**Hand-over after the visit to the farm machinery rental firm**

They want a multi-rotor crop-spraying drone to hire out to small farms, 300 a year. Hirers land it hard, and the depot repairs it between jobs.

- **Payload:** 10 litres (10 kg) of water-based spray.
- **Spraying:** at least 1 l/min over a 3 m swath. One charge must outlast one tank. They stock flat-fan nozzles with G1/8 threads for 3 bar.
- **Batteries:** it must fly on the packs they own: 22.2 V, 16 Ah, 2 kg, 193 × 77 × 66 mm.
- **Mass:** at most 18 kg with batteries and an empty tank, for two people to lift.
- **Size:** ready to fly, at most 2.3 m across, as it starts from a trailer bed. For the road it goes into a case of 700 × 700 × 850 mm inside, without tools.
- **Landing:** no damage at 1 m/s with a full tank.
- **Motor failure:** with a full tank it must come down under control.
- **Surroundings:** spray mist, fertiliser, dust and a low-pressure rinse each evening.
- **Filling:** from a 25 mm spout, with no cover removed.
- **Safety:** anyone can cut the drive power from outside, without a tool.
- **Repair:** the depot changes a propeller, an arm or a leg with hand tools.
- **Price:** they'll pay about €6,500, so we should build it for about €3,200 without batteries.

We have our own machining, sheet metal, electronics and assembly. Our regular suppliers cover composites, castings, forgings, extrusions, rubber, springs and every common way of forming plastics.

# The design

## What a day's hire asks of it

I plan on 14 kg empty, so 24 kg or 235 N at take-off. At the 15.7 kg it may reach, each rotor hovers at 42 N, and the sums below must be redone. Three cases size the structure:

- **Gust:** 106 N of lift at one motor.
- **Landing:** I take 1.2 m/s, above the 1 m/s asked. I estimate 1,083 N on each of four legs, so 4 × 1,083 / 24 = 180 m/s², or 18 g. A drop test must confirm this.
- **Full speed:** 4,700 rpm, which pulls the blades outward.

## Rotors inside 2.3 m

| Option | Largest rotor that fits, tips 60 mm apart | Verdict |
|---|---|---|
| Four | 917 mm | Efficient, but one dead motor drops it |
| Six | About 727 mm | Chosen, at 640 mm |
| Eight | About 590 mm | Two more arms, motors and controllers to pay for |

The six motors stand on a 700 mm radius, so it measures 2,040 mm over the tips. If one motor dies, its opposite idles and the other four carry 59 N each. Each can give 83 N, but 59 N takes about 1.9 N m, above the motor's rating, so it must land at once. Heading control is then lost, but not level flight.

| Each rotor | Lift | Torque | Motor gives |
|---|---|---|---|
| Hover, with a little in hand | 41 N | 1.3 N m | 1.5 N m rated |
| Limit | 83 N | 2.6 N m | 2.6 N m peak |

Two 688 ball bearings carry each shaft. Together the rotors lift 498 N, twice the take-off weight.

Hover takes 6 × 1.3 N m × 346 rad/s = 2.7 kW at the shafts, or about 70 A from two packs in series (44.4 V). Using 80% of 16 Ah gives 11 minutes. One pack would last about half of that, less than a tank does.

## Liquid below, electricity above

With the tank on top, every spill would run over the electronics. So the tank hangs under the hub, and the packs lie on a tray above it, under a canopy. A horn brings the filler out behind the hub, with a 28 mm bore for the 25 mm spout.

The hub is two 2 mm plates, 42 mm apart, with a milled block at each arm. A cast hub needs its own tooling and is scrapped whole; here the depot can change one block.

## Getting six arms into a 700 mm case

| Fold | Packed size | Verdict |
|---|---|---|
| Sideways by 90° about upright pins | Motor axes at √(182² + 518²) = 549 mm radius | Too wide |
| Arms unplugged | Small | Motor contacts wear with every hire |
| Downward by 85° | About 600 × 600 × 750 mm | Chosen |

In flight the arm's socket presses on the block's web. The gust gives 106 N × 518 mm = 55 N m, and I expect about 2 kN on the 6 mm steel pin: 35 MPa in double shear. The 32 × 1 mm tube sees 106 × 449 / 732 = 65 MPa at the socket's mouth, and about 80 MPa at the pin hole inside the socket, with about 3 × 67 = 200 MPa at the hole's rim. Fatigue there is still to be worked out. Aluminium 6061 yields at about 276 MPa, so carbon tube isn't worth its price here.

A sprung lever hooks over the web and holds the arm up on the ground. In a landing, about 0.6 kg at the arm's end pulls down with 55 N m, or 1.75 kN at the hook. That is about 160 MPa in the lever's 20 × 3.5 mm bar. The thumb needs 7 to 10 N.

## Blades that fold

Each blade swings on a 5 mm bolt, 30 mm from the shaft, so it lies along the arm when packed. A glass-filled nylon blade of about 51 g pulls 0.051 × 0.138 × 492² = 1.7 kN. A bronze bush of 10 mm spreads this to 26 MPa in the 6.5 mm eye. The lift's bending at the root, and fatigue, still need a sum. Carbon blades are lighter, but I expect hirers to break propellers more than anything else, so price decides.

## Landing with ten litres on board

Four legs lean out by 15° to two skids. If the feet slide, each leg sees 280 N × 282 mm = 79 N m at its socket. A 16 × 1.5 mm tube then bears 349 MPa in bending and 15 MPa from the thrust along it. 6061 would stay bent; 7075, which yields at about 503 MPa, springs back. At the brace's peg holes in the legs, 280 × 159 / 227 = 196 MPa becomes about 590 MPa at the rim. That is past yield, so cracks could start there: before release, the brace's clamps must grip the legs without pegs.

Four straps carry the full tank of about 11 kg. At 18 g each foot pulls 495 N, 41.5 mm from the strap's leg. A 24 × 6 mm strap sees 180 MPa at its screw hole, direct pull included, against a yield of 193 MPa. At 4 mm thick it would bend. That margin is too thin for an estimated load, and the 1.5 mm panels bear the same 21 N m: both must be thickened before release.

## From tank to crop

A quarter-turn valve, a strainer and a 48 V diaphragm pump (1.5 l/min, 3 bar) feed a tee. Two 6 mm hoses run along the side arms to nozzles 1,248 mm apart, giving 0.6 l/min each. Ten litres last 8.3 minutes. With 110° fans, the pattern is about 4.1 m wide from 1 m up.

## Wiring, heat and compass

The speed controllers lie flat on the lower plate, which takes their heat, so the belly has no vent; their temperature in hover is still to be calculated. Three leads pass through each arm and part at connectors by the fold. Plus runs first beside the link between the packs and then beside minus, to weaken the field at the compass, which stands on a mast in front. A bridged plug on the hub's outside breaks the battery circuit.

## What the main pieces are made of

| Pieces | Material | Process, and what it asks |
|---|---|---|
| Hub plates, battery tray | 7075 | Laser-cut: flat outlines |
| Panels, canopy brackets, tank straps | 5052 | Laser-cut, some bent: bend radii of at least the thickness |
| Root blocks, arm sockets, motor mounts, blade hubs | 6061 | Milled: corner radii for the cutter |
| Mast foot, deck posts | 6061 | Turned |
| Legs; arm tubes, skids, braces | 7075; 6061 | Sawn tube; all but the braces drilled |
| Leg sockets | A356 | Investment cast: drafted gussets, bored seat |
| Blades, clamp tees | PA6-GF30 | Injection moulded |
| Tank | HDPE | Rotation moulded: even wall, moulded-in nuts |
| Filler neck, outlet spigot | HDPE | Turned, spin-welded to the tank |
| Canopy | ABS | Thermoformed: one cheap tool suits 300 a year |

Motors, controllers, pump, valve, fittings, nozzles and avionics are bought.

## Building it and mending it

The lower plate takes power board, blocks, controllers, legs and pump. Panels and upper plate close the hub. Tank, braces and skids follow, then the arms as finished units, then tray, deck, propellers, packs and canopy. The arming plug goes in last.

A propeller comes off with two screws, and an arm with its hinge pin, three connectors and, on the two spray arms, the hose. A leg leaves with its socket, by three screws and its clamps, after the tank is lowered by eight screws and its hose. On the leg that carries the valve, two cable ties are cut as well.

## Check against the note

| Target | Verdict |
|---|---|
| 10 litres | To be tested by filling; estimated 10.2 |
| 1 l/min | Met by rating: 1.2 |
| 3 m swath | To be tested in the rotors' wash |
| Charge outlasts tank | To be tested: 11 against 8.3 minutes |
| Their packs and nozzles | Met for size, voltage and thread; the packs may need new plugs, and the firm must still confirm that they give 70 A steadily and 210 A at peak |
| 18 kg | To be weighed: 14 planned; aluminium and nylon may bring it to about 15.7 |
| 2.3 m | Met: 2.04 m |
| Case, without tools | Met: about 600 × 600 × 750 mm |
| Landing at 1 m/s | To be tested, once the straps and panels are thickened and the legs are free of peg holes |
| Motor failure | To be tested; heading is lost, so the flight controller must be set up for that, and the motors' heating at 1.9 N m worked out |
| Mist and rinse | To be tested; the motors aren't sealed, so their bearings and windings need protection before release |
| 25 mm spout | Met: 28 mm |
| Power cut | Missed: the plug serves only with the rotors at rest; while they turn, nobody can safely reach it, and the radio must stop them. Before release it needs a power cut that anyone can work from clear of the rotors, and that can't act in flight. Still to be worked out: a switch that breaks the 210 A which six motors can draw, how it is worked from outside the rotors' 2,040 mm circle, and what locks it in flight |
| Depot repair | Met |
| €3,200 | Not costed; served by aluminium for carbon, nylon blades, six rotors and the formed canopy |

Weak spots:

- The folded motors hang about 205 mm below the skids, so it is folded on a trestle. Two people holding it up have no hand free for the arms, so a trestle goes out with every machine and travels beside the case. It is bolted together from 20 mm square aluminium profile: two cross bars, 450 mm long, on four posts, which stand on two 500 mm feet, one below each skid. The bars' tops are 260 mm high, so the motors swing about 50 mm off the ground. The bars bear each skid 150 mm ahead of and behind its middle, because a nozzle swings in underneath at the middle, and blades do at the ends. As loose kit, the trestle isn't drawn in the model. Nothing catches the folded arms; they are strapped.
- Changing packs means undoing four canopy screws.
- If the tank bounces to more than about 20 g, the simple sum puts the straps past yield, which stays open until they are thicker. The tank ties their feet together, which helps.
- After the drop test I'll inspect the straps, the tank's insert bosses, the leg sockets' gussets and the latch hooks.

The model still lacks the thicker straps and panels, legs without peg holes, protection for the motors, and the power cut that can be worked from clear of the rotors.

design.py (build123d, millimetres) builds the pieces and their assembly, and ends with product, the parts list, where each made piece names the folder of its shop programs. Its other words: bodies: what moves as one, the first standing still; joins: how the copies of a body hold; joints: a tree, each at 0 in the pose drawn; stops: copies that meet at the end of a range; springs: their two ends; cables: drawn only; order: each copy with the way it comes from, and how far; show: about six seconds of the product at work; in_place: wound, tied or threaded where it sits; carries: the load of its use; yearly: how many are made in a year; spec: the ratings, loads, sizes and flows of such a product; drives: what moves each axis; tools: tool points with their payload; balances: it walks, flies, swims or balances. Part 1 of 4:

FILE: design.py
"""Six-rotor crop sprayer: 10 litre tank, folding arms and folding blades. +x is forward."""

import math
from bisect import bisect_right

from build123d import *


# ---------------------------------------------------------------- layout
ARM_ANGLES = (30, 90, 150, 210, 270, 330)
SIDE_ANGLES = (0, 60, 120, 180, 240, 300)
PROP_ANGLES = (131, 108, 70, 117, 21, 52)
SPRAY_ARMS = (1, 4)  # the two arms that stand across the line of flight carry the nozzles
ARM_Z = 360
ROTOR_R = 700
LEAD_IN = 0.5
RELIEF_W, KEY_DEPTH, CHIP_ROOM = 1.5, 2.2, 0.5  # thread reliefs and broached sockets
PITCH = {3: 0.5, 4: 0.7, 5: 0.8}  # ISO metric coarse
CLEARANCE = {3: 3.4, 4: 4.5, 5: 5.5}  # ISO 273 medium
COUNTERSINK_D = 6.72  # ISO 10642 M3
PORT_D, PORT_PITCH, PORT_CORE, PORT_L = 9.73, 0.907, 8.8, 6  # G1/8, ISO 228

# ---------------------------------------------------------------- hub
HUB_APOTHEM = 161
HUB_GAP = 42
PLATE_T = 2
PLATE_EDGE = 0.3  # both plates' outlines and round openings are broken by this much at 45 degrees, on both faces
FLOOR_Z, CEILING_Z = ARM_Z - HUB_GAP / 2, ARM_Z + HUB_GAP / 2
BELLY_Z, ROOF_Z = FLOOR_Z - PLATE_T, CEILING_Z + PLATE_T
OPENING_D = 148
WINDOW_D, WINDOW_R = 36, 130
STANDOFF_D, STANDOFF_R, STANDOFF_TAP = 8, 84, 11
PANEL_T, PANEL_L, PANEL_R = 1.5, 119, 157
TAB_L, TAB_PITCH, TAB_PLAY = 14, 96, 0.15
ISOLATOR_SIDE, ISOLATOR_Y = 60, -16
AERIAL_SIDE, AERIAL_Z, AERIAL_D = 240, 4, 1.2  # the receiver's two aerials hang out of this panel
SMALL_GROMMET = (6.5, 4, 9.5)  # hole, bore, outside
GROMMET_HOLE, GROMMET_BORE, GROMMET_D, GROMMET_LIP = 16, 12, 20, 2
RISER_Y, BELLY_GROMMET_X = 94, 143  # where cables leave the hub

# ---------------------------------------------------------------- fold (x along the arm from the hub's axis, z from the arm's axis)
BLOCK_X0, BLOCK_X1, BLOCK_W = 138, 189, 52
STOP_X, WEB_T = 175, 4
FORK_W, BLOCK_ROOM_W, CORNER_R = 40.2, 27, 6.5
CATCH_DEPTH, CATCH_R = 4, 3.1  # the flat that the latch's hook catches
BLOCK_SCREWS_X, BLOCK_SCREWS_Y, BLOCK_TAP = (144, 168), 19, 12
BLOCK_WINDOW = (28, 14)
BLOCK_MIDDLE = sum(BLOCK_SCREWS_X) / 2
DOWEL_D, DOWEL_L, DOWEL_PROUD = 4, 8, 1.8  # two in each face pass the arm's 1.3 kN of shear into the plate
DOWEL_SEAT, DOWEL_HOLE = 3.97, 4.05  # pressed into block and socket, a slip fit in the plates
HEEL_X0, HEEL_W, HEEL_TOP, HEEL_Z, HEEL_PLAY = 165, 19, -9, -34, 0.5  # the folded socket lies flat against this heel of the web
WEB_BORE, LINER_WALL, LINER_L = 18, 1, 5
HINGE_X, HINGE_Z, HINGE_D = 182, -12, 6
FOLD = 85
PIN_PLAY, PIN_HEAD_D, PIN_HEAD_H, PIN_THREAD, PIN_KEY = 0.04, 10, 4, 8.5, 4
PIN_SHANK, PIN_EDGE = BLOCK_W - 1.5, 0.3
BUSH_D, BUSH_L, BUSH_FLANGE_D, BUSH_FLANGE_T = 8, 8, 12, 1
SOCKET_W, SOCKET_X1, SOCKET_TOP, KNUCKLE_R = 38, 204, 23.5, 8
SLEEVE_D, SLEEVE_X1 = 37, 251
WIRE_BORE, WIRE_Z, SLACK_Z = 14, 1, 18
CROSS_PIN_D, CROSS_PIN_L, ROOT_PIN_X = 4, 36, 236
LATCH_X, LATCH_Z, LATCH_PIN_D, LATCH_PIN_L, LATCH_OPEN = 188, 19.5, 4, 35, 12
LEVER_W, LEVER_T, LEVER_TAIL, LEVER_BOSS_R, LEVER_FILLET, LEVER_PLAY = 20, 3.5, 56, 3.7, 3, 0.2
LEVER_SLOT = (24, 8, 36)  # length, width, distance from the pivot
HOOK_T, HOOK_DEPTH, HOOK_PLAY, HOOK_LAND = 6, 3, 0.2, 1
HOOK_RAMP = 30  # the web's edge lifts the hook by this ramp at any friction under 1.7
LEDGE_X = 179.5  # the shut lever rests on the socket up to here, also while the arm is folded
CHANNEL_Z, BOSS_ROOM_Z, BOSS_ROOM_X, BOSS_ROOM_R = 19, 15.5, 194.2, 2.1
SPRING_X, SPRING_Z, SPRING_SEAT_D = 199, 9.3, 7.5
SPRING_D, SPRING_WIRE, SPRING_COILS, SPRING_FITTED, SPRING_FREE = 7, 1, 6, 13, 17  # 31 N shut and 50 N open, or 7 and 10 N at the thumb

# ---------------------------------------------------------------- arm and motor mount (x from the motor's axis, but TUBE_X0 from the hub's)
TUBE_D, TUBE_WALL = 32, 1
TUBE_SEAT, DRILLED_PLAY = 32.1, 0.1
TUBE_X0, TUBE_END = 206, -48
TUBE_L = ROTOR_R + TUBE_END - TUBE_X0
MOUNT_AF, MOUNT_BEVEL, MOUNT_X0, MOUNT_STEP, MOUNT_X1 = 38, 8, -95, -40, 22
SEAT_Z, SEAT_T, NOSE_Z, NOSE_R = 9, 4, -1, 10
POCKET_X0, POCKET_X1, POCKET_W, POCKET_R = -38, 18, 31, 5.5
LEAD_BORE, LEAD_Z, LEAD_SLOT, LEAD_X = 18, -4.5, (18, 7), -26
LUG_W, LUG_X1, LUG_Z = 13, -68, -26
SLIT_W, SLIT_R, SLIT_X, SLIT_Z = 1.5, 25, -76, -39  # the saw's radius and where its centre stops
CLAMP_X, CLAMP_Z, TIP_PIN_X = (-89, -75), -22.3, -56

# ---------------------------------------------------------------- motor (z from its base)
MOTOR_D, MOTOR_BASE_H, MOTOR_RIM_Z, MOTOR_TOP_Z, MOTOR_SEAT_Z = 77, 5, 27.5, 25.5, 33
MOTOR_PCD, MOTOR_PILOT_D, MOTOR_PILOT_H = 32, 18, 1.5
MOTOR_SHAFT_D, MOTOR_BEARING_D, MOTOR_BEARING_H, MOTOR_BEARINGS_Z = 8, 16, 5, (1, 16)  # two 688 bearings
STATOR_D, STATOR_BORE, STATOR_Z, STATOR_H, STATOR_SLOTS, MAGNETS = 69, 22, 9, 10, 24, 28
MOTOR_HUB_D, PROP_PILOT_D, PROP_SCREWS = 33, 6, 25

# ---------------------------------------------------------------- propeller
BRIDGE_L, BRIDGE_W, BRIDGE_T, BRIDGE_BOSS_L = 78, 17, 3, 34
PIVOT_R, PIVOT_D, PIVOT_PLAY = 30, 5, 0.05
BLADE_ROOT_W, BLADE_ROOT_T = 25, 6.5
BLADE_BUSH_D, BLADE_BUSH_BORE, BLADE_WASHER_BORE = 10, 5.02, 5.2  # a bronze bush is moulded into the eye
BLADE_WASHER_D, BLADE_WASHER_T = 15, 0.5
BLADE_GAP = BLADE_ROOT_T + 2 * BLADE_WASHER_T
BLADE_Z = SEAT_Z + MOTOR_SEAT_Z + BRIDGE_T + BLADE_GAP / 2
BOLT_HEAD_D, BOLT_LAND, BOLT_SHOULDER, BOLT_L, BOLT_KEY = 8.6, 0.3, 12.8, 20.2, 2.5
NUT_WASHER_T = 0.8  # ISO 7089 M4, over the bolt's thread relief
BLADE_FOLD = (-102, 102)  # until the blade's neck meets the hub's boss
BLADE_ROWS = (  # radius; leading edge y, z; trailing edge y, z; thickness; height of the edges
    (41, BLADE_ROOT_W / 2, 0, -BLADE_ROOT_W / 2, 0, BLADE_ROOT_T, BLADE_ROOT_T),
    (50, 14.5, 0.5, -16, -1.5, 5.8, 4.2),
    (60, 18, 3, -23, -6, 5.2, 1.8),
    (70, 20, 5.5, -29, -9, 4.7, 1.1),
    (90, 22, 7.5, -34, -11.5, 4.4, 1),
    (120, 22, 5.5, -34, -11.5, 4.2, 1),
    (190, 22, -0.5, -25, -10.5, 3.4, 1),
    (250, 19, -5, -17, -11, 2.7, 1),
    (300, 14, -9, -10, -12, 2, 1),
    (320, 9, -11, -7, -12.8, 1.5, 1),
)
BLADE_CAMBER, BLADE_SECTIONS = 0.035, 32

# ---------------------------------------------------------------- canopy and mast
DOME_R, DOME_Z, DOME_WALL, DOME_DRAFT, DOME_FILLET, RIM_R = 157, 1, 1.6, 3, 2.5, 163
DOME_SCREW_ANGLES, DOME_SCREW_RISE = (45, 135, 225, 315), 7
BRACKET_T, BRACKET_W, BRACKET_R, BRACKET_TOP, BRACKET_X0, BRACKET_HOLES = 1.5, 14, 1.5, 8, 126, (132, 143)
CLINCH_HOLE, CLINCH_H = 5.4, 2
BRACKET_FACE = DOME_R - DOME_WALL - CLINCH_H - 0.05  # the canopy is screwed against the nut's face
MAST_X, MAST_TAB_W = 184, 26
MAST_TAB_ROOT = 70
MAST_LEAD_AT, MAST_LEAD_SLOT = (169, 16), 3.5  # the receiver's lead is laid into an open slot, plug and all
CORBEL_X, CORBEL_W, CORBEL_END, CORBEL_T, CORBEL_R = 168, 12, 192, 6, 5.2  # a bracket between both plates carries the mast
MAST_PIN_D, MAST_PIN_L, MAST_PIN_Y = 2, 5, -7.5  # clocks the foot, and with it the compass
MAST_FOOT_D, MAST_STEM_D, MAST_NECK_D, MAST_FLANGE_H, MAST_STEM_H, MAST_FOOT_H = 20, 11, 8, 3, 30, 46
MAST_D, MAST_L, MAST_SEAT, MAST_TAP = 5, 100, 15, 11  # a carbon rod; the mast rings at 86 Hz, over the rotors' 41 to 78 Hz
MAST_HEAD_D, MAST_BOSS_D, MAST_HEAD_T, MAST_HEAD_SEAT = 26, 9, 3, 8
PUCK_D, PUCK_H = 50, 13
MAST_TOP = ROOF_Z + MAST_FOOT_H - MAST_SEAT + MAST_L + MAST_HEAD_T

# ---------------------------------------------------------------- landing gear
LEG_D, LEG_WALL, LEG_LEAN, LEG_Y = 16, 1.5, 15, 106
SKID_D, SKID_L, BRACE_D, BRACE_DOWN, GEAR_WALL = 20, 442, 12, 175, 1
SHOE_D, SHOE_L, SHOE_END, SHOE_GRIP = 28, 90, 4, 0.5
LEG_SOCKET_D, LEG_SOCKET_L, LEG_SEAT, LEG_SHOULDER, LEG_FLANGE_T = 23, 52, 16.1, 8, 6.4  # the flange lies under the hub
LEG_BOLT_DOWN, LEG_BOLT_HOLE, LEG_CORE_D, LEG_WASHER_T = 36, 3.1, 15.1, 0.8
GUSSET_X, GUSSET_T, GUSSET_ROWS = 7, 4, ((0, 20.5), (-32, 6.5))  # either side of the inner screw; rows: z, reach inboard
LEG_BOLT_SEAT, LEG_BOLT_FACE = 10, 7  # spot faces for head and nut
LEG_FLANGE = ((-8, -12), (8, -12), (27, -1), (27, 11), (6, 25), (-6, 25), (-27, 11), (-27, -1))
TEE_WALL, TEE_GAP, TEE_LUG_D, TEE_LUG_T, TEE_BOSS_H, TEE_PILOT, TEE_HOLE = 2.3, 0.6, 7, 3, 10.5, 2.4, 3.2
PEG_D, PEG_L, PEG_HOLE = 3, 1.5, 3.1  # a peg in each half sets the tee on the tube that runs through it
BRACE_TEE = dict(run_d=LEG_D, run_l=24, branch_d=BRACE_D, branch_l=31, rows=(15, 26))
SKID_TEE = dict(run_d=SKID_D, run_l=32, branch_d=LEG_D, branch_l=38, rows=(18, 32))
MOULD_DRAFT = 1

# ---------------------------------------------------------------- tank (z from its top)
TANK_TOP, TANK_WALL, TANK_EDGE_R = 333, 3, 12
TANK_ROWS = ((-43, 150, 134, 140), (-127, 170, 143, 152), (-199, 58, 52, 54))  # z, half length, half width, distance of the slanting sides
RIDGE_ROWS, RIDGE_EDGE_R = ((0, 66, 98, 108), (-63, 69, 102, 112)), 8
# The spine leads the air from the ridge to the filler, so that the tank fills to 10 litres
SPINE_TOP, SPINE_FOOT, SPINE_PLAN, SPINE_TIP = -2, -63, ((-40, 78), (-132, 78)), (-205, 9, -18)  # plan: x, half width; tip: x, half width, underside
HORN_D, HORN_PITCH, HORN_MOUTH, HORN_LEAN, HORN_L, HORN_END, HORN_BEND_R, HORN_BORE = 40, 3, (-237, 0, 16), 45, 70, (-100, 0, -71), 45, 34.5  # thread M40 x 3
NECK_L, NECK_THREAD, NECK_BORE, PILOT_PLAY = 25, 21, 28, 0.1  # neck and spigot are spin-welded to the tank
SPIGOT_D, SPIGOT_PITCH, SPIGOT_Z, SPIGOT_BORE = 22, 1.5, -213, 10  # thread M22 x 1.5
SPIGOT_L, SPIGOT_FLANGE_D, SPIGOT_FLANGE_T, SPIGOT_HOLE = TANK_ROWS[-1][0] - SPIGOT_Z, 32, 2.5, 16
SPIGOT_RELIEF_D, SPIGOT_RELIEF_W = 19.8, 2.5
# Four straps run down the hub's sides and carry the tank by its shoulder; x from the hub's axis, square to the side
HANGER_SIDES = ((60, 1), (120, -1), (240, 1), (300, -1))  # the side, and which way along it the strap stands
HANGER_Y, HANGER_W, HANGER_LEAN = 25, 24, 45
HANGER_T, HANGER_R = 6, 9  # the cranked straps bear the full tank in a hard landing
HANGER_TOP, HANGER_SCREWS_Z = CEILING_Z - 0.5, (-12, 12)  # the screws from the arms' plane
HANGER_FOOT_X, HANGER_HEEL_X, SHOULDER_Z = 120, 137, TANK_TOP + TANK_ROWS[0][0]
TANK_SCREW_HOLE = 7  # wide for M5, since the tank's shrinkage scatters
INSERT_AF, INSERT_L, INSERT_FLANGE_D, INSERT_FLANGE_T, INSERT_TAP = 9, 16, 14, 5, 11  # blind inserts, moulded into closed bosses
CAP_D, CAP_H, CAP_T, CAP_RIBS, CAP_RIB_D = 45.5, 24, 2.5, 18, 2.6
BREATHER_HOLE, BREATHER_D, BREATHER_LIP = 6, 9, 1
RELIEF_OVER, CAP_RELIEF_W = 0.4, 5  # inside threads end in a relief
GASKET_T, GASKET_SET = 2, 1.7  # as cut and as squeezed
OUTLET_D, OUTLET_H, OUTLET_FLOOR, OUTLET_EDGE = 28, 21, 9, 1
OUTLET_RELIEF_W, OUTLET_GASKET_D, OUTLET_GASKET_BORE = 3, 20, 12

# ---------------------------------------------------------------- spray system
PUMP_X, PUMP_Z, PUMP_W, PUMP_H, PUMP_FRONT, PUMP_FEET = 115, 313, 50, 40, -54, (60, 80)
PUMP_PORT_Y, PUMP_INLET_Z, PUMP_FOOT_H, TEE_REACH, TEE_ARM = -42, -6, 8, 20, 19
PUMP_L = 120
STRAINER_D, STRAINER_BOWL, STRAINER_L = 22, 19, 40  # on the pump's inlet, behind the shut-off valve
SUCTION_D, HOSE_D, HOSE_BEND = 8, 6, 25
VALVE_D, VALVE_L, VALVE_DOWN, VALVE_BORE, VALVE_PLUG_D, HOSE_INSERT = 15, 48, 112, 5, 9.5, 14
ELBOW_DROP, ELBOW_REACH, FITTING_H = 12, 21, 20
NOZZLE_W, NOZZLE_Z, NOZZLE_TOP, NOZZLE_X1, NOZZLE_X, NOZZLE_PORT_Z = 20, -47, -19.2, -67, -76, -34
NOZZLE_EAR_T, NOZZLE_TAP, NOZZLE_CORE, NOZZLE_BORE = (NOZZLE_W - LUG_W) / 2, 7.5, 9.5, 4
TIE_W, TIE_T = 2.5, 1
CLIP_W, CLIP_L, CLIP_T, CLIP_MOUTH, HOSE_CLIPS_X = 12, 12, 1.2, 4.5, (290, 390, 490)  # under the spray arms
CLIP_TURN = 50  # forward from the tube's underside, so that the hose of a folded arm misses the skid

# ---------------------------------------------------------------- electrics under the covers
BATTERY_VOLTS, MOTOR_AMPS = 44.4, 35
BOARD_T, BOARD_SPACER = 1.6, 8
POWER_APOTHEM, POWER_HOLES_R, POWER_HOLE_ANGLES, BOARD_HOLE = 48, 46, (60, 120, 240, 300), 3.2
POWER_Z = FLOOR_Z + BOARD_SPACER
XT60_PINS_R, XT60_PITCH, XT60_HOLE, XT60_W, XT60_H, XT60_L, XT60_PLUG_L = 34, 7.2, 2.7, 15.5, 8, 16, 12
XT60_TABS, XT60_SLOT = (6, 13.5), (2, 1)  # the socket's anchor tabs: ahead of its pins and apart; their plated slots
PLUG_GRIP = 0.04  # a connector's nose is this much larger than its socket
LEAD_D, BULLET_D, BULLET_L = 3.5, 4.5, 20
MOTOR_LEADS = (  # y in the bores; y, z beside the cross pins; angle at the coil's start; y, z of the connector in the socket's bore; colour
    (3.6, (7, 1), 60, (3, -0.7), "red"), (0, (6, -3), -60, (0, 4.5), "yellow"), (-3.6, (-7, 0), 180, (-3, -0.7), "black"))
BULLET_X = 182  # the motor's leads plug in at the fold, so that an arm comes off with its hinge pin
COIL_R, COIL_X0, COIL_STEP, COIL_TURNS = 12, 262, 25, 2  # spare lead lies loose in the tube, and lets the connectors be drawn out of the socket
TERMINAL_Y, TERMINAL_HOLE, POWER_TAP = 9, 6, (-38, 0)
TERMINAL_D, TERMINAL_H, LUG_T, LUG_REACH, LUG_BARREL_D = 10, 9, 1.5, 20, 7  # the battery's leads are bolted on, so that the upper plate comes off
MAIN_RUN_X, MAIN_TURN_X, LUG_TURN_X = 103, 58, 35  # where plus runs across beside the link, and where plus and minus turn together to the lugs
ESC_R, ESC_SIZE, ESC_SCREWS = 110, (32, 66, 16), 52
PACK_SIZE, PACK_GAP = (193, 77, 66), 1
PACK_PLUG_X, PACK_PLUG_Y, PACK_POLES, PACK_SOCKET_SCREWS, PACK_CUTOUT = 120, 36, 14, 38, (12, 28)
PACK_SOCKET_H, PACK_PLUG_H = 12, 22
TRAY_SIZE, TRAY_SPACER, TRAY_SLOT, TRAY_SLOTS = (200, 155), 10, (26, 6), (8, 22)
TRAY_T = 2
LAMINATE_T, PAD_T = 2, 2
TRAY_Z = ROOF_Z + TRAY_SPACER
PACK_Z = TRAY_Z + TRAY_T + PAD_T
STRAP_X, STRAP_W, STRAP_T = 27, 20, 1.5
POST_X, POST_Y, POST_AF, POST_L, POST_STUD, POST_TAP, POST_EAR_D = 50, 87, 8, 75, 7, 9, 16
DECK_Z = TRAY_Z + TRAY_T + POST_L
DECK_TOP = DECK_Z + LAMINATE_T
DECK_OUTLINE = ((94, 46), (58, 95), (34, 95), (20, 80))  # a quarter
CONTROLLER_SIZE, CONTROLLER_PAD = (68, 45, 16), (60, 38, 3)
RECEIVER_SIZE, RECEIVER_AT, RADIO_SIZE, RADIO_AT = (36, 26, 12), (72, -22), (36, 32, 14), (72, 20)
WHIP_L, WHIP_FOOT, WHIP_RISE = 83, 14, 20  # the data radio's aerial, a quarter wave at 900 MHz: length, upright part, and the slope of the rest
SUPPLY_SIZE, SUPPLY_X, SUPPLY_HOLES = (54, 84), -66, (46, 76)
SUPPLY_Z = DECK_TOP + BOARD_SPACER
SUPPLY_PLUGS = {"battery": 8, "pump": -12, "controller": 0}  # along the board's short edges

UP = (Align.CENTER, Align.CENTER, Align.MIN)
DOWN = (Align.CENTER, Align.CENTER, Align.MAX)
ALONG_X, ALONG_Y = (0, 90, 0), (-90, 0, 0)


def sin(degrees):
    return math.sin(math.radians(degrees))


def cos(degrees):
    return math.cos(math.radians(degrees))


def turned(x, y, degrees):
    return x * cos(degrees) - y * sin(degrees), x * sin(degrees) + y * cos(degrees)


def both(*values):
    return [s * v for v in values for s in (-1, 1)]


def corners(x, y):
    return [(sx, sy) for sx in both(x) for sy in both(y)]


# Two screws of each leg socket go into the root block above it; the third stands opposite.
LEG_X, LEG_INNER_Y = turned(BLOCK_SCREWS_X[0], BLOCK_SCREWS_Y, ARM_ANGLES[0])
LEG_OUTER_X, LEG_OUTER_Y = turned(BLOCK_SCREWS_X[1], BLOCK_SCREWS_Y, ARM_ANGLES[0])
LEG_HOLES = [(0, LEG_Y - LEG_INNER_Y), *((x, LEG_Y - LEG_OUTER_Y) for x in both(LEG_OUTER_X - LEG_X))]
LEG_NUTS = corners(2 * LEG_X - LEG_OUTER_X, LEG_OUTER_Y)
SKID_DOWN = (BELLY_Z - SHOE_D / 2) / cos(LEG_LEAN)
LEG_L = round(SKID_DOWN - SKID_D / 2 - LEG_SHOULDER - 1)
BRACE_L = round(2 * LEG_X - LEG_D - 2)
BLOCK_HOLES = [(x, y) for x in BLOCK_SCREWS_X for y in both(BLOCK_SCREWS_Y)]
HUB_HOLES = [turned(*hole, a) for a in ARM_ANGLES for hole in BLOCK_HOLES]
STANDOFF_HOLES = [turned(STANDOFF_R, 0, a) for a in SIDE_ANGLES]
ESC_HOLES = [turned(ESC_R, y, a) for a in SIDE_ANGLES for y in both(ESC_SCREWS / 2)]
POWER_HOLES = [turned(POWER_HOLES_R, 0, a) for a in POWER_HOLE_ANGLES]
TANK_HOLES = [turned(HANGER_FOOT_X, s * HANGER_Y, a) for a, s in HANGER_SIDES]
DOWEL_HOLES = [turned(BLOCK_MIDDLE, y, a) for a in ARM_ANGLES for y in both(BLOCK_SCREWS_Y)]
PUMP_HOLES = [(PUMP_X + x, y) for x, y in corners(PUMP_FEET[0] / 2, PUMP_FEET[1] / 2)]
POST_HOLES = corners(POST_X, POST_Y)
BRACKET_SCREWS = [turned(x, 0, a) for a in DOME_SCREW_ANGLES for x in BRACKET_HOLES]
PACK_SOCKET_HOLES = [(PACK_PLUG_X, y + s) for y in both(PACK_PLUG_Y) for s in both(PACK_SOCKET_SCREWS / 2)]
SUPPLY_SCREWS = [(SUPPLY_X + x, y) for x, y in corners(SUPPLY_HOLES[0] / 2, SUPPLY_HOLES[1] / 2)]
MOTOR_HOLES = [turned(MOTOR_PCD / 2, 0, a) for a in (45, 135, 225, 315)]
XT60_PINS = [turned(XT60_PINS_R, y, a) for a in ARM_ANGLES for y in both(XT60_PITCH / 2)]
XT60_ANCHORS = [(*turned(XT60_PINS_R + XT60_TABS[0], y, a), a) for a in ARM_ANGLES for y in both(XT60_TABS[1] / 2)]


# ================================================================ features
def blind_hole(d, depth):
    Cylinder(d / 2, depth, align=DOWN, mode=Mode.SUBTRACT)


def tapped_hole(d, depth):
    blind_hole(d, depth)
    blind_hole(d - PITCH[d], depth + 3 * PITCH[d])


def lead_in(d, size=LEAD_IN):
    Cone(d / 2, d / 2 + size, size, align=DOWN, mode=Mode.SUBTRACT)


def threaded_end(d, length):
    """A male thread below z = 0, with its relief under the shoulder."""
    with BuildPart(mode=Mode.PRIVATE) as end:
        Cylinder(d / 2 - 0.7 * PITCH[d], RELIEF_W, align=DOWN)
        with Locations((0, 0, -RELIEF_W)):
            Cylinder(d / 2, length - RELIEF_W, align=DOWN)
        chamfer(end.edges().group_by(Axis.Z)[0], LEAD_IN)
    return end.part


def facing(point, direction):
    """A place whose +z points out of the face that a hole is made in, or that a screw bears on."""
    return Location(Plane(point, z_dir=direction))


def hexagon(across_flats):
    with BuildSketch() as outline:
        RegularPolygon(across_flats / 2, 6, major_radius=False)
    return outline.sketch


def make_tube(d, wall, length):
    with BuildPart() as tube:
        with BuildSketch():
            Circle(d / 2)
            Circle(d / 2 - wall, mode=Mode.SUBTRACT)
        extrude(amount=length)
    return tube.part


def make_washer(bore, d, thickness):
    return make_tube(d, (d - bore) / 2, thickness)


# ================================================================ hub
def hub_outline(notch_x):
    """What both plates share: six sides, six forked ears, the panels' slots and the frame's screw holes."""
    with BuildSketch() as outline:
        RegularPolygon(HUB_APOTHEM, 6, major_radius=False, rotation=ARM_ANGLES[0])
        with PolarLocations(BLOCK_X0, 6, ARM_ANGLES[0]):
            Rectangle(BLOCK_X1 - BLOCK_X0, BLOCK_W, align=(Align.MIN, Align.CENTER))
        with PolarLocations(notch_x, 6, ARM_ANGLES[0]):
            Rectangle(BLOCK_X1 - BLOCK_X0, FORK_W, align=(Align.MIN, Align.CENTER), mode=Mode.SUBTRACT)
        with PolarLocations(PANEL_R + PANEL_T / 2, 6), Locations(*((0, y) for y in both(TAB_PITCH / 2))):
            Rectangle(PANEL_T + 2 * TAB_PLAY, TAB_L + 2 * TAB_PLAY, mode=Mode.SUBTRACT)
        with Locations(*HUB_HOLES, *STANDOFF_HOLES):
            Circle(CLEARANCE[4] / 2, mode=Mode.SUBTRACT)
        with Locations(*DOWEL_HOLES):
            Circle(DOWEL_HOLE / 2, mode=Mode.SUBTRACT)
    return outline.sketch


def make_lower_plate():
    with BuildPart() as plate:
        with BuildSketch():
            add(hub_outline(STOP_X - HEEL_PLAY))
            with PolarLocations(HEEL_X0 - HEEL_PLAY, 6, ARM_ANGLES[0]):
                Rectangle(BLOCK_X1 - HEEL_X0, HEEL_W + 2 * HEEL_PLAY, align=(Align.MIN, Align.CENTER), mode=Mode.SUBTRACT)
            with Locations(*(Rot(0, 0, a) * Pos(PANEL_R + PANEL_T, s * HANGER_Y) for a, s in HANGER_SIDES)):
                Rectangle(2 * HANGER_T, HANGER_W + 2 * HEEL_PLAY, align=(Align.MIN, Align.CENTER), mode=Mode.SUBTRACT)
            SlotCenterPoint((HUB_APOTHEM, 0), (CORBEL_X, 0), CORBEL_W)
            with Locations((CORBEL_X, 0)):
                Circle(CLEARANCE[4] / 2, mode=Mode.SUBTRACT)
            with Locations(*LEG_NUTS, *PUMP_HOLES):
                Circle(CLINCH_HOLE / 2, mode=Mode.SUBTRACT)
            with Locations(*ESC_HOLES, *POWER_HOLES):
                Circle(CLEARANCE[3] / 2, mode=Mode.SUBTRACT)
            with Locations((BELLY_GROMMET_X, 0)):
                Circle(GROMMET_HOLE / 2, mode=Mode.SUBTRACT)
        extrude(amount=PLATE_T)
    return plate.part


def make_upper_plate():
    with BuildPart() as plate:
        with BuildSketch():
            add(hub_outline(STOP_X))
            Polygon((HUB_APOTHEM, -MAST_TAB_ROOT / 2), (MAST_X, -MAST_TAB_W / 2), (MAST_X, MAST_TAB_W / 2), (HUB_APOTHEM, MAST_TAB_ROOT / 2), align=None)
            with Locations((MAST_X, 0)):
                Circle(MAST_TAB_W / 2)
            with PolarLocations(STOP_X, 6, ARM_ANGLES[0]):  # room for the latch's hook
                RectangleRounded(2 * (WEB_T + HOOK_T + 1), LEVER_W + 2, 1, mode=Mode.SUBTRACT)
            Circle(OPENING_D / 2, mode=Mode.SUBTRACT)
            with PolarLocations(WINDOW_R, 5, SIDE_ANGLES[1], 300):
                Circle(WINDOW_D / 2, mode=Mode.SUBTRACT)
            with Locations(*POST_HOLES, (MAST_X, 0), (CORBEL_X, 0)):
                Circle(CLEARANCE[4] / 2, mode=Mode.SUBTRACT)
            with Locations(*BRACKET_SCREWS, *PACK_SOCKET_HOLES):
                Circle(CLEARANCE[3] / 2, mode=Mode.SUBTRACT)
            with Locations(*((0, y) for y in both(RISER_Y))):
                Circle(GROMMET_HOLE / 2, mode=Mode.SUBTRACT)
            with Locations(*((PACK_PLUG_X, y) for y in both(PACK_PLUG_Y))):
                RectangleRounded(*PACK_CUTOUT, 3, mode=Mode.SUBTRACT)
            with Locations(MAST_LEAD_AT):
                Circle(SMALL_GROMMET[0] / 2, mode=Mode.SUBTRACT)
                Rectangle(MAST_TAB_W, MAST_LEAD_SLOT, 45, align=(Align.MIN, Align.CENTER), mode=Mode.SUBTRACT)
            with Locations((MAST_X, MAST_PIN_Y)):
                Circle(MAST_PIN_D / 2, mode=Mode.SUBTRACT)
        extrude(amount=PLATE_T)
    return plate.part


def panel_outline(hanger):
    """Seen from outside, about the arms' plane; a hanger's two nuts stand right (1) or left (-1) of the middle."""
    with BuildSketch() as outline:
        with Locations((0, -TAB_PLAY / 2)):
            Rectangle(PANEL_L, HUB_GAP - TAB_PLAY)
            with GridLocations(TAB_PITCH, 0, 2, 1):
                Rectangle(TAB_L, HUB_GAP + 2 * PLATE_T - TAB_PLAY)
        if hanger:
            with Locations(*((hanger * HANGER_Y, z) for z in HANGER_SCREWS_Z)):
                Circle(CLINCH_HOLE / 2, mode=Mode.SUBTRACT)
    return outline.sketch


def make_side_panel():
    with BuildPart() as panel:
        extrude(panel_outline(0), PANEL_T)
    return panel.part


def make_hanger_panel():
    with BuildPart() as panel:
        extrude(panel_outline(-1), PANEL_T)
    return panel.part


def make_aerial_panel():
    with BuildPart() as panel:
        extrude(panel_outline(1), PANEL_T)
        with Locations((0, AERIAL_Z)):
            Hole(SMALL_GROMMET[0] / 2)
    return panel.part


def make_isolator_panel():
    with BuildPart() as panel:
        with BuildSketch():
            add(panel_outline(1))
            with Locations((ISOLATOR_Y, 0)):
                RectangleRounded(*PACK_CUTOUT, 3, rotation=90, mode=Mode.SUBTRACT)
                with GridLocations(PACK_SOCKET_SCREWS, 0, 2, 1):
                    Circle(CLEARANCE[3] / 2, mode=Mode.SUBTRACT)
        extrude(amount=PANEL_T)
    return panel.part


def make_root_block():
    with BuildPart() as block:
        with BuildSketch():
            with Locations((BLOCK_X0, 0)):
                Rectangle(BLOCK_X1 - BLOCK_X0, BLOCK_W, align=(Align.MIN, Align.CENTER))
            with Locations((HEEL_X0, 0)):
                RectangleRounded(BLOCK_W, BLOCK_ROOM_W, CORNER_R, align=(Align.MAX, Align.CENTER), mode=Mode.SUBTRACT)
            with Locations((STOP_X, 0)):
                Rectangle(BLOCK_W, FORK_W, align=(Align.MIN, Align.CENTER), mode=Mode.SUBTRACT)
        extrude(amount=HUB_GAP / 2, both=True)
        with BuildSketch(Plane.XY.offset(HEEL_TOP)):
            with Locations((STOP_X - WEB_T, 0)):
                RectangleRounded(BLOCK_W, BLOCK_ROOM_W, CORNER_R, align=(Align.MAX, Align.CENTER))
        extrude(amount=HUB_GAP, mode=Mode.SUBTRACT)
        with Locations((HEEL_X0, 0, HEEL_Z)):
            Box(STOP_X - HEEL_X0, HEEL_W, -HEEL_Z - HUB_GAP / 2, align=(Align.MIN, Align.CENTER, Align.MIN))
        with BuildSketch(Plane.XY.offset(HUB_GAP / 2)):
            with Locations((STOP_X - WEB_T, 0)):
                RectangleRounded(BLOCK_ROOM_W, BLOCK_ROOM_W, CATCH_R, align=(Align.MAX, Align.CENTER))
        extrude(amount=-CATCH_DEPTH, mode=Mode.SUBTRACT)
        with BuildSketch(Plane.XZ):
            with Locations((BLOCK_MIDDLE, 0)):
                SlotOverall(*BLOCK_WINDOW, rotation=90)
            with Locations((HINGE_X, HINGE_Z)):
                Circle(HINGE_D / 2)
        extrude(amount=BLOCK_W, both=True, mode=Mode.SUBTRACT)
        with Locations(facing((STOP_X, 0, WIRE_Z), (1, 0, 0))):
            blind_hole(WEB_BORE, WEB_T + 1)
            lead_in(WEB_BORE)
        with Locations(*(facing((x, y, s * HUB_GAP / 2), (0, 0, s)) for x, y in BLOCK_HOLES for s in (-1, 1))):
            tapped_hole(4, BLOCK_TAP)
        with Locations(*((BLOCK_MIDDLE, y) for y in both(BLOCK_SCREWS_Y))):
            Hole(DOWEL_SEAT / 2)
        with Locations(facing((HINGE_X, BLOCK_W / 2, HINGE_Z), (0, 1, 0))):
            lead_in(HINGE_D)
    return block.part


def make_hub_standoff():
    with BuildPart() as standoff:
        Cylinder(STANDOFF_D / 2, HUB_GAP, align=UP)
        chamfer(standoff.edges().filter_by(GeomType.CIRCLE), LEAD_IN)
        with Locations((0, 0, HUB_GAP), facing((0, 0, 0), (0, 0, -1))):
            tapped_hole(4, STANDOFF_TAP)
    return standoff.part


# ================================================================ arm
def socket_outline():
    """The underside slopes by as much as the fold falls short of a right angle."""
    under = [(x, HINGE_Z - (HINGE_X - STOP_X + (x - HINGE_X) * cos(FOLD)) / sin(FOLD)) for x in (STOP_X, SOCKET_X1)]
    with BuildSketch() as side:
        Polygon(*under, (SOCKET_X1, CHANNEL_Z + 1), (BOSS_ROOM_X, SOCKET_TOP), (STOP_X, SOCKET_TOP), align=None)
        rear = side.vertices().group_by(Axis.X)[0].sort_by(Axis.Y)
        fillet(rear[0], KNUCKLE_R)
        fillet(rear[1], 2)
    return side.sketch


def make_arm_socket():
    with BuildPart() as socket:
        extrude(Plane.XZ * socket_outline(), SOCKET_W / 2, both=True)
        with Locations((SOCKET_X1, 0, 0)):
            Cylinder(SLEEVE_D / 2, SLEEVE_X1 - SOCKET_X1, rotation=ALONG_X, align=UP)
        chamfer(socket.edges().group_by(Axis.X)[-1], LEAD_IN)
        with Locations(facing((SLEEVE_X1, 0, 0), (1, 0, 0))):
            blind_hole(TUBE_SEAT, SLEEVE_X1 - TUBE_X0)
            lead_in(TUBE_SEAT)
        with Locations(facing((STOP_X, 0, WIRE_Z), (-1, 0, 0))):
            blind_hole(WIRE_BORE, TUBE_X0 - STOP_X)
        for x, z in ((STOP_X, HUB_GAP / 2), (LATCH_X, CHANNEL_Z)):  # the lever lies in this channel: its bar on the ledge, its tail over the floor
            with BuildSketch(Plane.XY.offset(z)):
                with Locations((x, 0)):
                    Rectangle(SOCKET_X1 - x, LEVER_W + 2 * LEVER_PLAY, align=(Align.MIN, Align.CENTER))
            extrude(amount=SOCKET_TOP, mode=Mode.SUBTRACT)
        with BuildSketch(Plane.XY.offset(BOSS_ROOM_Z)):
            with Locations((BOSS_ROOM_X, 0)):
                RectangleRounded(BOSS_ROOM_X - LEDGE_X, LEVER_W + 2 * LEVER_PLAY, BOSS_ROOM_R, align=(Align.MAX, Align.CENTER))
        extrude(amount=SOCKET_TOP, mode=Mode.SUBTRACT)
        with Locations((SPRING_X, 0, CHANNEL_Z)):
            blind_hole(SPRING_SEAT_D, CHANNEL_Z - SPRING_Z)
        with Locations((ROOT_PIN_X, 0, SLEEVE_D / 2)):
            blind_hole(CROSS_PIN_D, SLEEVE_D)
        with Locations(facing((LATCH_X, SOCKET_W / 2, LATCH_Z), (0, 1, 0))):
            blind_hole(DOWEL_SEAT, SOCKET_W)
        with Locations(*(facing((HINGE_X, s * SOCKET_W / 2, HINGE_Z), (0, s, 0)) for s in (-1, 1))):
            blind_hole(BUSH_D, SOCKET_W)
            lead_in(BUSH_D)
    return socket.part


def make_hinge_pin():
    """A shoulder bolt with an M5 end; origin under the head, shank towards -z."""
    with BuildPart() as pin:
        Cylinder(PIN_HEAD_D / 2, PIN_HEAD_H, align=UP)
        chamfer(pin.edges().group_by(Axis.Z)[-1], LEAD_IN)
        Cylinder((HINGE_D - PIN_PLAY) / 2, PIN_SHANK, align=DOWN)
        chamfer(pin.edges().group_by(Axis.Z)[0], PIN_EDGE)
        add(Pos(0, 0, -PIN_SHANK) * threaded_end(5, PIN_THREAD + RELIEF_W))
        extrude(Plane.XY.offset(PIN_HEAD_H) * hexagon(PIN_KEY), -KEY_DEPTH, mode=Mode.SUBTRACT)
        with Locations((0, 0, PIN_HEAD_H)):
            blind_hole(PIN_KEY, KEY_DEPTH + CHIP_ROOM)
    return pin.part


def lever_outline():
    """The latch lever from the side, about its pivot: hook, bar, boss and a tail that rises by the angle it opens."""
    rest, face = HUB_GAP / 2 - LATCH_Z, STOP_X - WEB_T - HOOK_PLAY - LATCH_X
    under, rise = CHANNEL_Z - LATCH_Z, (HOOK_T - HOOK_LAND) * sin(HOOK_RAMP) / cos(HOOK_RAMP)
    with BuildSketch() as side:
        Polygon((face - HOOK_T, rest - HOOK_DEPTH + rise), (face - HOOK_LAND, rest - HOOK_DEPTH), (face, rest - HOOK_DEPTH), (face, rest), (0, rest),
                (LEVER_BOSS_R, rest), (3 * LEVER_BOSS_R, rest + LEVER_T), (face - HOOK_T, rest + LEVER_T), align=None)
        Circle(LEVER_BOSS_R)
        with Locations(Rot(0, 0, LATCH_OPEN) * Pos(0, under)):
            Rectangle(LEVER_TAIL, LEVER_T, align=Align.MIN)
        beside_boss = [v for v in side.vertices() if abs(math.hypot(v.X, v.Y) - LEVER_BOSS_R) < 0.01 and abs(v.X) > 1]
        fillet(beside_boss, LEVER_FILLET)
        Circle(LATCH_PIN_D / 2 + PIVOT_PLAY / 2, mode=Mode.SUBTRACT)
    return side.sketch


def lever_plan():
    with BuildSketch() as plan:
        with Locations((LEVER_TAIL * cos(LATCH_OPEN) - LEVER_T * sin(LATCH_OPEN), 0)):
            SlotOverall(2 * LEVER_TAIL, LEVER_W, align=(Align.MAX, Align.CENTER))
        with Locations((LEVER_SLOT[2], 0)):
            SlotOverall(*LEVER_SLOT[:2], mode=Mode.SUBTRACT)
    return plan.sketch


def make_latch_lever():
    with BuildPart() as lever:
        extrude(Plane.XZ * lever_outline(), LEVER_W / 2, both=True)
        extrude(lever_plan(), LEVER_TAIL, both=True, mode=Mode.INTERSECT)
        with Locations((SPRING_X - LATCH_X, 0, SPRING_Z + SPRING_FITTED - LATCH_Z)):
            blind_hole(SPRING_SEAT_D, LEVER_T)
    return lever.part


def make_latch_spring():
    return make_tube(SPRING_D, SPRING_WIRE, SPRING_FITTED)  # the room that the coil fills


def make_arm_tube():
    with BuildPart() as tube:
        with BuildSketch(Plane.YZ):
            Circle(TUBE_D / 2)
            Circle(TUBE_D / 2 - TUBE_WALL, mode=Mode.SUBTRACT)
        extrude(amount=TUBE_L)
        with Locations((ROOT_PIN_X - TUBE_X0, 0), (ROTOR_R + TIP_PIN_X - TUBE_X0, 0)):
            Hole(CROSS_PIN_D / 2)
    return tube.part


def make_motor_mount():
    with BuildPart() as mount:
        with BuildSketch(Plane.YZ.offset(MOUNT_X0)) as section:
            Rectangle(MOUNT_AF, MOUNT_AF)
            chamfer(section.vertices(), MOUNT_BEVEL)
        extrude(amount=MOUNT_X1 - MOUNT_X0)
        with BuildSketch(Plane.XZ):  # the motor's seat above, the taper below
            Polygon((MOUNT_STEP, SEAT_Z), (MOUNT_X1, SEAT_Z), (MOUNT_X1, MOUNT_AF), (MOUNT_STEP, MOUNT_AF), align=None)
            Polygon((TUBE_END, -MOUNT_AF / 2), (MOUNT_X1, -MOUNT_AF / 2), (MOUNT_X1, NOSE_Z), align=None)
        extrude(amount=MOUNT_AF, both=True, mode=Mode.SUBTRACT)
        fillet(mount.edges().filter_by(Axis.Z).group_by(Axis.X)[-1], NOSE_R)
        with Locations((MOUNT_X0, 0, LUG_Z)):
            Box(LUG_X1 - MOUNT_X0, LUG_W, -LUG_Z - MOUNT_AF / 2, align=(Align.MIN, Align.CENTER, Align.MIN))
        with Locations(facing((MOUNT_X0, 0, 0), (-1, 0, 0))):
            blind_hole(TUBE_SEAT, TUBE_END - MOUNT_X0)
            lead_in(TUBE_SEAT)
        with Locations(facing((TUBE_END, 0, LEAD_Z), (-1, 0, 0))):
            blind_hole(LEAD_BORE, POCKET_X0 - TUBE_END)
        with BuildSketch(Plane.XY.offset(SEAT_Z - SEAT_T)):
            with Locations((POCKET_X0, 0)):
                RectangleRounded(POCKET_X1 - POCKET_X0, POCKET_W, POCKET_R, align=(Align.MIN, Align.CENTER))
        extrude(amount=-MOUNT_AF, mode=Mode.SUBTRACT)
        with BuildSketch(Plane.XY.offset(SEAT_Z)):
            Circle(MOTOR_PILOT_D / 2 + PIVOT_PLAY)
            with Locations(*MOTOR_HOLES):
                Circle(CLEARANCE[4] / 2)
            with Locations((LEAD_X, 0)):
                SlotOverall(*LEAD_SLOT, rotation=90)
        extrude(amount=-SEAT_T, mode=Mode.SUBTRACT)
        with Locations((0, 0, SEAT_Z)):
            lead_in(MOTOR_PILOT_D + 2 * PIVOT_PLAY)
        with BuildSketch(Plane.XZ):  # the clamp's slit
            SlotCenterPoint((MOUNT_X0, SLIT_Z), (SLIT_X, SLIT_Z), 2 * SLIT_R)
        extrude(amount=SLIT_W / 2, both=True, mode=Mode.SUBTRACT)
        with Locations(*(facing((x, LUG_W / 2, CLAMP_Z), (0, 1, 0)) for x in CLAMP_X)):
            blind_hole(CLEARANCE[3], LUG_W / 2)
            blind_hole(3, LUG_W)
        with Locations((TIP_PIN_X, 0, MOUNT_AF / 2)):
            blind_hole(CROSS_PIN_D, MOUNT_AF)
    return mount.part

# ================================================================ propeller
def make_blade_hub():
    with BuildPart() as hub:
        with BuildSketch():
            SlotOverall(BRIDGE_L, BRIDGE_W)
        extrude(amount=BRIDGE_T)
        with BuildSketch():
            SlotOverall(BRIDGE_BOSS_L, BRIDGE_W)
        extrude(amount=BRIDGE_T + BLADE_GAP)
        Hole(PROP_PILOT_D / 2)
        with GridLocations(PROP_SCREWS, 0, 2, 1):
            Hole(CLEARANCE[3] / 2)
        with GridLocations(2 * PIVOT_R, 0, 2, 1):
            Hole(PIVOT_D / 2)
    return hub.part


def make_blade_bridge():
    with BuildPart() as bridge:
        with BuildSketch():
            SlotOverall(BRIDGE_L, BRIDGE_W)
        extrude(amount=BRIDGE_T)
        chamfer(bridge.edges().group_by(Axis.Z)[-1], LEAD_IN)
        Hole(PROP_PILOT_D / 2)
        with Locations((0, 0, BRIDGE_T)):
            with GridLocations(PROP_SCREWS, 0, 2, 1):
                CounterSinkHole(CLEARANCE[3] / 2, COUNTERSINK_D / 2, counter_sink_angle=90)
            with GridLocations(2 * PIVOT_R, 0, 2, 1):
                CounterSinkHole(PIVOT_D / 2, BOLT_HEAD_D / 2, counter_sink_angle=90)
    return bridge.part


def make_blade_bolt():
    """A countersunk shoulder bolt with an M4 end; origin on top of the head."""
    shoulder = (PIVOT_D - PIVOT_PLAY) / 2
    with BuildPart() as bolt:
        with BuildSketch(Plane.XZ):
            Polygon((0, 0), (0, -BOLT_SHOULDER), (shoulder, -BOLT_SHOULDER), (shoulder, shoulder - BOLT_HEAD_D / 2),
                    (BOLT_HEAD_D / 2 - BOLT_LAND, -BOLT_LAND), (BOLT_HEAD_D / 2 - BOLT_LAND, 0), align=None)
        revolve(axis=Axis.Z)
        add(Pos(0, 0, -BOLT_SHOULDER) * threaded_end(4, BOLT_L - BOLT_SHOULDER))
        extrude(hexagon(BOLT_KEY), -KEY_DEPTH, mode=Mode.SUBTRACT)
        blind_hole(BOLT_KEY, KEY_DEPTH + CHIP_ROOM)
    return bolt.part


def blade_rows():
    """The blade's rows at even steps, on curves that never overshoot the given ones."""
    radii = [row[0] for row in BLADE_ROWS]
    rates = [[(v - u) / (b[0] - a[0]) for u, v in zip(a, b)] for a, b in zip(BLADE_ROWS, BLADE_ROWS[1:])]
    slopes = [[1] + [0] * 6, *([2 * p * q / (p + q) if p * q > 0 else 0 for p, q in zip(a, b)] for a, b in zip(rates, rates[1:])), rates[-1]]
    rows = []
    for i in range(BLADE_SECTIONS):
        r = radii[0] + (radii[-1] - radii[0]) * i / (BLADE_SECTIONS - 1)
        k = min(bisect_right(radii, r), len(radii) - 1) - 1
        h = radii[k + 1] - radii[k]
        t = (r - radii[k]) / h
        rows.append([(1 + 2 * t) * (1 - t) ** 2 * a + t * (1 - t) ** 2 * h * p + t * t * (3 - 2 * t) * b + t * t * (t - 1) * h * q
                     for a, b, p, q in zip(BLADE_ROWS[k], BLADE_ROWS[k + 1], slopes[k], slopes[k + 1])])
    return rows


def blade_skin(row, hand, side):
    """Points of the upper (1) or lower (-1) skin or of the camber line (0) at one row, from the leading edge back."""
    r, nose_y, nose_z, tail_y, tail_z, thickness, edge = row
    camber = BLADE_CAMBER * (nose_y - tail_y) * (1 - edge / thickness)
    points = []
    for s in (0, 0.03, 0.1, 0.2, 0.35, 0.55, 0.78, 1):
        fullness = 2.598 * math.sqrt(s) * (1 - s)  # 1 at a third of the chord
        middle = nose_z + (tail_z - nose_z) * s + 4 * camber * s * (1 - s)
        points.append(Vector(r - PIVOT_R, hand * (nose_y + (tail_y - nose_y) * s), middle + side * (edge + (thickness - edge) * fullness) / 2))
    return points


def blade_curve(points):
    return Edge.make_spline(points, parameters=[0, 0.04, 0.11, 0.21, 0.36, 0.56, 0.78, 1])


def blade_root():
    with BuildSketch() as root:
        Circle(BLADE_ROOT_W / 2)
        split(bisect_by=Plane.YZ, keep=Keep.BOTTOM)
        Rectangle(BLADE_ROWS[0][0] - PIVOT_R, BLADE_ROOT_W, align=(Align.MIN, Align.CENTER))
        Circle(BLADE_BUSH_D / 2, mode=Mode.SUBTRACT)
    return root.sketch


def make_blade(hand):
    """Origin on the pivot, tip towards +x; hand 1 turns anticlockwise seen from above."""
    sections = []
    for row in blade_rows():
        upper, lower = blade_skin(row, hand, 1), blade_skin(row, hand, -1)
        sections.append(Wire([blade_curve(upper), Edge.make_line(upper[-1], lower[-1]), blade_curve(lower), Edge.make_line(lower[0], upper[0])]))
    with BuildPart() as blade:
        add(Solid.make_loft(sections))
        extrude(blade_root(), BLADE_ROOT_T / 2, both=True)
    return blade.part


def make_blade_ccw():
    return make_blade(1)


def make_blade_cw():
    return make_blade(-1)


def make_blade_washer():
    return make_washer(BLADE_WASHER_BORE, BLADE_WASHER_D, BLADE_WASHER_T)


def make_blade_bush():
    return make_washer(BLADE_BUSH_BORE, BLADE_BUSH_D, BLADE_ROOT_T)


# ================================================================ canopy and mast
def dome_section(inset):
    """Half the section of the canopy's outside (0) or inside (the wall), on a foot that reaches past the rim."""
    r, foot = DOME_R - inset, DOME_WALL - inset
    waist = (r * cos(DOME_DRAFT), DOME_Z + r * sin(DOME_DRAFT))
    heel = (waist[0] + (waist[1] - foot) * sin(DOME_DRAFT) / cos(DOME_DRAFT), foot)
    with BuildSketch() as section:
        with BuildLine():
            Polyline((0, DOME_Z + r), (0, -5 - inset), (RIM_R + 10 * inset, -5 - inset), (RIM_R + 10 * inset, foot), heel, waist)
            RadiusArc(waist, (0, DOME_Z + r), -r)
        make_face()
        fillet(section.vertices().sort_by_distance((*heel, 0))[0], DOME_FILLET + inset)
    return section.sketch


def dome_screw_place(angle, radius):
    return Rot(0, 0, angle) * Pos(0, 0, DOME_Z) * Rot(0, 90 - DOME_SCREW_RISE, 0) * Pos(0, 0, radius)


def make_canopy():
    with BuildPart() as canopy:
        with BuildSketch(Plane.XZ):
            add(dome_section(0))
            add(dome_section(DOME_WALL), mode=Mode.SUBTRACT)
        revolve(axis=Axis.Z)
        with Locations(*(dome_screw_place(a, DOME_R + 1) for a in DOME_SCREW_ANGLES)):
            blind_hole(CLEARANCE[5], 4 * DOME_WALL)
    return canopy.part


def make_canopy_bracket():
    """An angle whose upright leans in, square to the canopy's screw; origin on the hub's axis."""
    def on_face(depth, up):
        x, z = turned(BRACKET_FACE - depth, up, DOME_SCREW_RISE)
        return x, z + DOME_Z

    def heel(depth):
        x, z = on_face(depth, 0)
        return x + (z - depth) * sin(DOME_SCREW_RISE) / cos(DOME_SCREW_RISE), depth

    with BuildPart() as bracket:
        with BuildSketch(Plane.XZ) as side:
            Polygon((BRACKET_X0, 0), heel(0), on_face(0, BRACKET_TOP), on_face(BRACKET_T, BRACKET_TOP), heel(BRACKET_T), (BRACKET_X0, BRACKET_T), align=None)
            for depth in (0, BRACKET_T):
                fillet(side.vertices().sort_by_distance((*heel(depth), 0))[0], BRACKET_R + BRACKET_T - depth)
        extrude(amount=BRACKET_W / 2, both=True)
        with Locations(*((x, 0, BRACKET_T) for x in BRACKET_HOLES)):
            blind_hole(CLEARANCE[3], BRACKET_T)
        with Locations(dome_screw_place(0, BRACKET_FACE + 1)):
            blind_hole(CLINCH_HOLE, BRACKET_T + 2)
    return bracket.part


def make_mast_foot():
    with BuildPart() as foot:
        with BuildSketch(Plane.XZ):
            Polygon((0, 0), (MAST_FOOT_D / 2, 0), (MAST_FOOT_D / 2, MAST_FLANGE_H), (MAST_STEM_D / 2, MAST_FLANGE_H + 2), (MAST_STEM_D / 2, MAST_STEM_H),
                    (MAST_NECK_D / 2, MAST_FOOT_H), (0, MAST_FOOT_H), align=None)
        revolve(axis=Axis.Z)
        with Locations((0, 0, MAST_FOOT_H)):
            blind_hole(MAST_D + DRILLED_PLAY, MAST_SEAT)
        with Locations(facing((0, 0, 0), (0, 0, -1))):
            tapped_hole(4, MAST_TAP)
        with Locations((0, MAST_PIN_Y)):
            Hole(MAST_PIN_D / 2)
    return foot.part


def corbel_outline():
    """From the side, about the arms' plane: a post between the plates, and a nose under the mast."""
    back, front, top = CORBEL_X - CORBEL_W / 2, CORBEL_X + CORBEL_W / 2, HUB_GAP / 2
    with BuildSketch() as side:
        Polygon((back, -top), (front, -top), (front, top - CORBEL_T), (CORBEL_END, top - CORBEL_T), (CORBEL_END, top), (back, top), align=None)
        fillet(side.vertices().sort_by_distance((front, top - CORBEL_T, 0))[0], CORBEL_R)
    return side.sketch


def make_mast_bracket():
    with BuildPart() as bracket:
        extrude(Plane.XZ * corbel_outline(), CORBEL_W / 2, both=True)
        with Locations(*(facing((CORBEL_X, 0, s * HUB_GAP / 2), (0, 0, s)) for s in (-1, 1))):
            tapped_hole(4, STANDOFF_TAP)
        with Locations((MAST_X, 0)):
            Hole(CLEARANCE[4] / 2)
    return bracket.part


def make_mast_rod():
    with BuildPart() as rod:
        Cylinder(MAST_D / 2, MAST_L, align=UP)
    return rod.part


def make_mast_head():
    """Origin on the face that the receiver is stuck to."""
    with BuildPart() as head:
        Cylinder(MAST_HEAD_D / 2, MAST_HEAD_T, align=DOWN)
        Cylinder(MAST_BOSS_D / 2, MAST_HEAD_T + MAST_HEAD_SEAT, align=DOWN)
        chamfer(head.edges().group_by(Axis.Z)[0], LEAD_IN)
        with Locations(facing((0, 0, -MAST_HEAD_T - MAST_HEAD_SEAT), (0, 0, -1))):
            blind_hole(MAST_D + DRILLED_PLAY, MAST_HEAD_SEAT)
    return head.part


# ================================================================ landing gear
LEG_FLANGE_PLANE = Plane(Rot(LEG_LEAN, 0, 0))  # the hub's underside, seen from the leg


def leg_socket_casting():
    """The leg runs down -z from the origin; +y is inboard."""
    with BuildSketch() as flange:
        Polygon(*LEG_FLANGE, align=None)
        fillet(flange.vertices(), 4)
    with BuildPart() as socket:
        top = LEG_FLANGE_PLANE * flange.sketch
        under = Pos(0, 0, -LEG_FLANGE_T / cos(LEG_LEAN)) * (LEG_FLANGE_PLANE * flange.sketch.scale(0.985, about=(0, 6, 0)))
        loft([top, under])
        with Locations((0, 0, LEG_FLANGE_T)):
            Cone(LEG_SOCKET_D / 2 - 1, LEG_SOCKET_D / 2 - 0.3, LEG_SOCKET_L + LEG_FLANGE_T, align=DOWN)
        for x in both(GUSSET_X):
            for z, reach in GUSSET_ROWS:
                with BuildSketch(Plane((x, 0, z))):
                    Rectangle(GUSSET_T + 2 * (z - GUSSET_ROWS[0][0]) * sin(MOULD_DRAFT), reach, align=(Align.CENTER, Align.MIN))
            loft()
        split(bisect_by=LEG_FLANGE_PLANE, keep=Keep.BOTTOM)
        with Locations((0, 0, -LEG_SOCKET_L)):
            Cone(LEG_CORE_D / 2, LEG_CORE_D / 2 - 0.4, LEG_SOCKET_L - LEG_SHOULDER, align=UP, mode=Mode.SUBTRACT)
        with Locations((0, 0, -LEG_SHOULDER)):
            Cone(LEG_D / 2 - LEG_WALL, LEG_D / 2 - LEG_WALL + 0.2, 2 * LEG_SHOULDER, align=UP, mode=Mode.SUBTRACT)
    return socket.part


def make_leg_socket():
    with BuildPart() as socket:
        add(leg_socket_casting())
        with Locations(facing((0, 0, -LEG_SOCKET_L), (0, 0, -1))):
            blind_hole(LEG_SEAT, LEG_SOCKET_L - LEG_SHOULDER)
            lead_in(LEG_SEAT)
        with Locations((0, 0, -LEG_SHOULDER)):
            Cone(LEG_SEAT / 2, 0, 0.3 * LEG_SEAT, align=UP, mode=Mode.SUBTRACT)  # the drill's point
        with Locations(LEG_FLANGE_PLANE), Locations(*LEG_HOLES):
            blind_hole(CLEARANCE[4], LEG_FLANGE_T + 1)
        with Locations(facing((LEG_SOCKET_D, 0, -LEG_BOLT_DOWN), (1, 0, 0))):
            blind_hole(LEG_BOLT_HOLE, 2 * LEG_SOCKET_D)
        with Locations(*(facing((s * LEG_SOCKET_D / 2, 0, -LEG_BOLT_DOWN), (s, 0, 0)) for s in (-1, 1))):
            blind_hole(LEG_BOLT_FACE, LEG_SOCKET_D / 2 - LEG_BOLT_SEAT)
    return socket.part


def make_leg():
    with BuildPart() as leg:
        add(make_tube(LEG_D, LEG_WALL, LEG_L))
        with Locations(facing((LEG_D, 0, LEG_L + LEG_SHOULDER - LEG_BOLT_DOWN), (1, 0, 0))):
            blind_hole(LEG_BOLT_HOLE, 2 * LEG_D)
        with Locations(facing((0, LEG_D, LEG_L + LEG_SHOULDER - BRACE_DOWN), (0, 1, 0))):
            blind_hole(PEG_HOLE, 2 * LEG_D)
    return leg.part


def make_brace():
    return make_tube(BRACE_D, GEAR_WALL, BRACE_L)


def make_skid():
    with BuildPart() as skid:
        add(make_tube(SKID_D, GEAR_WALL, SKID_L))
        with Locations(*(facing((0, SKID_D, SKID_L / 2 + x), (0, 1, 0)) for x in both(LEG_X))):
            blind_hole(PEG_HOLE, 2 * SKID_D)
    return skid.part
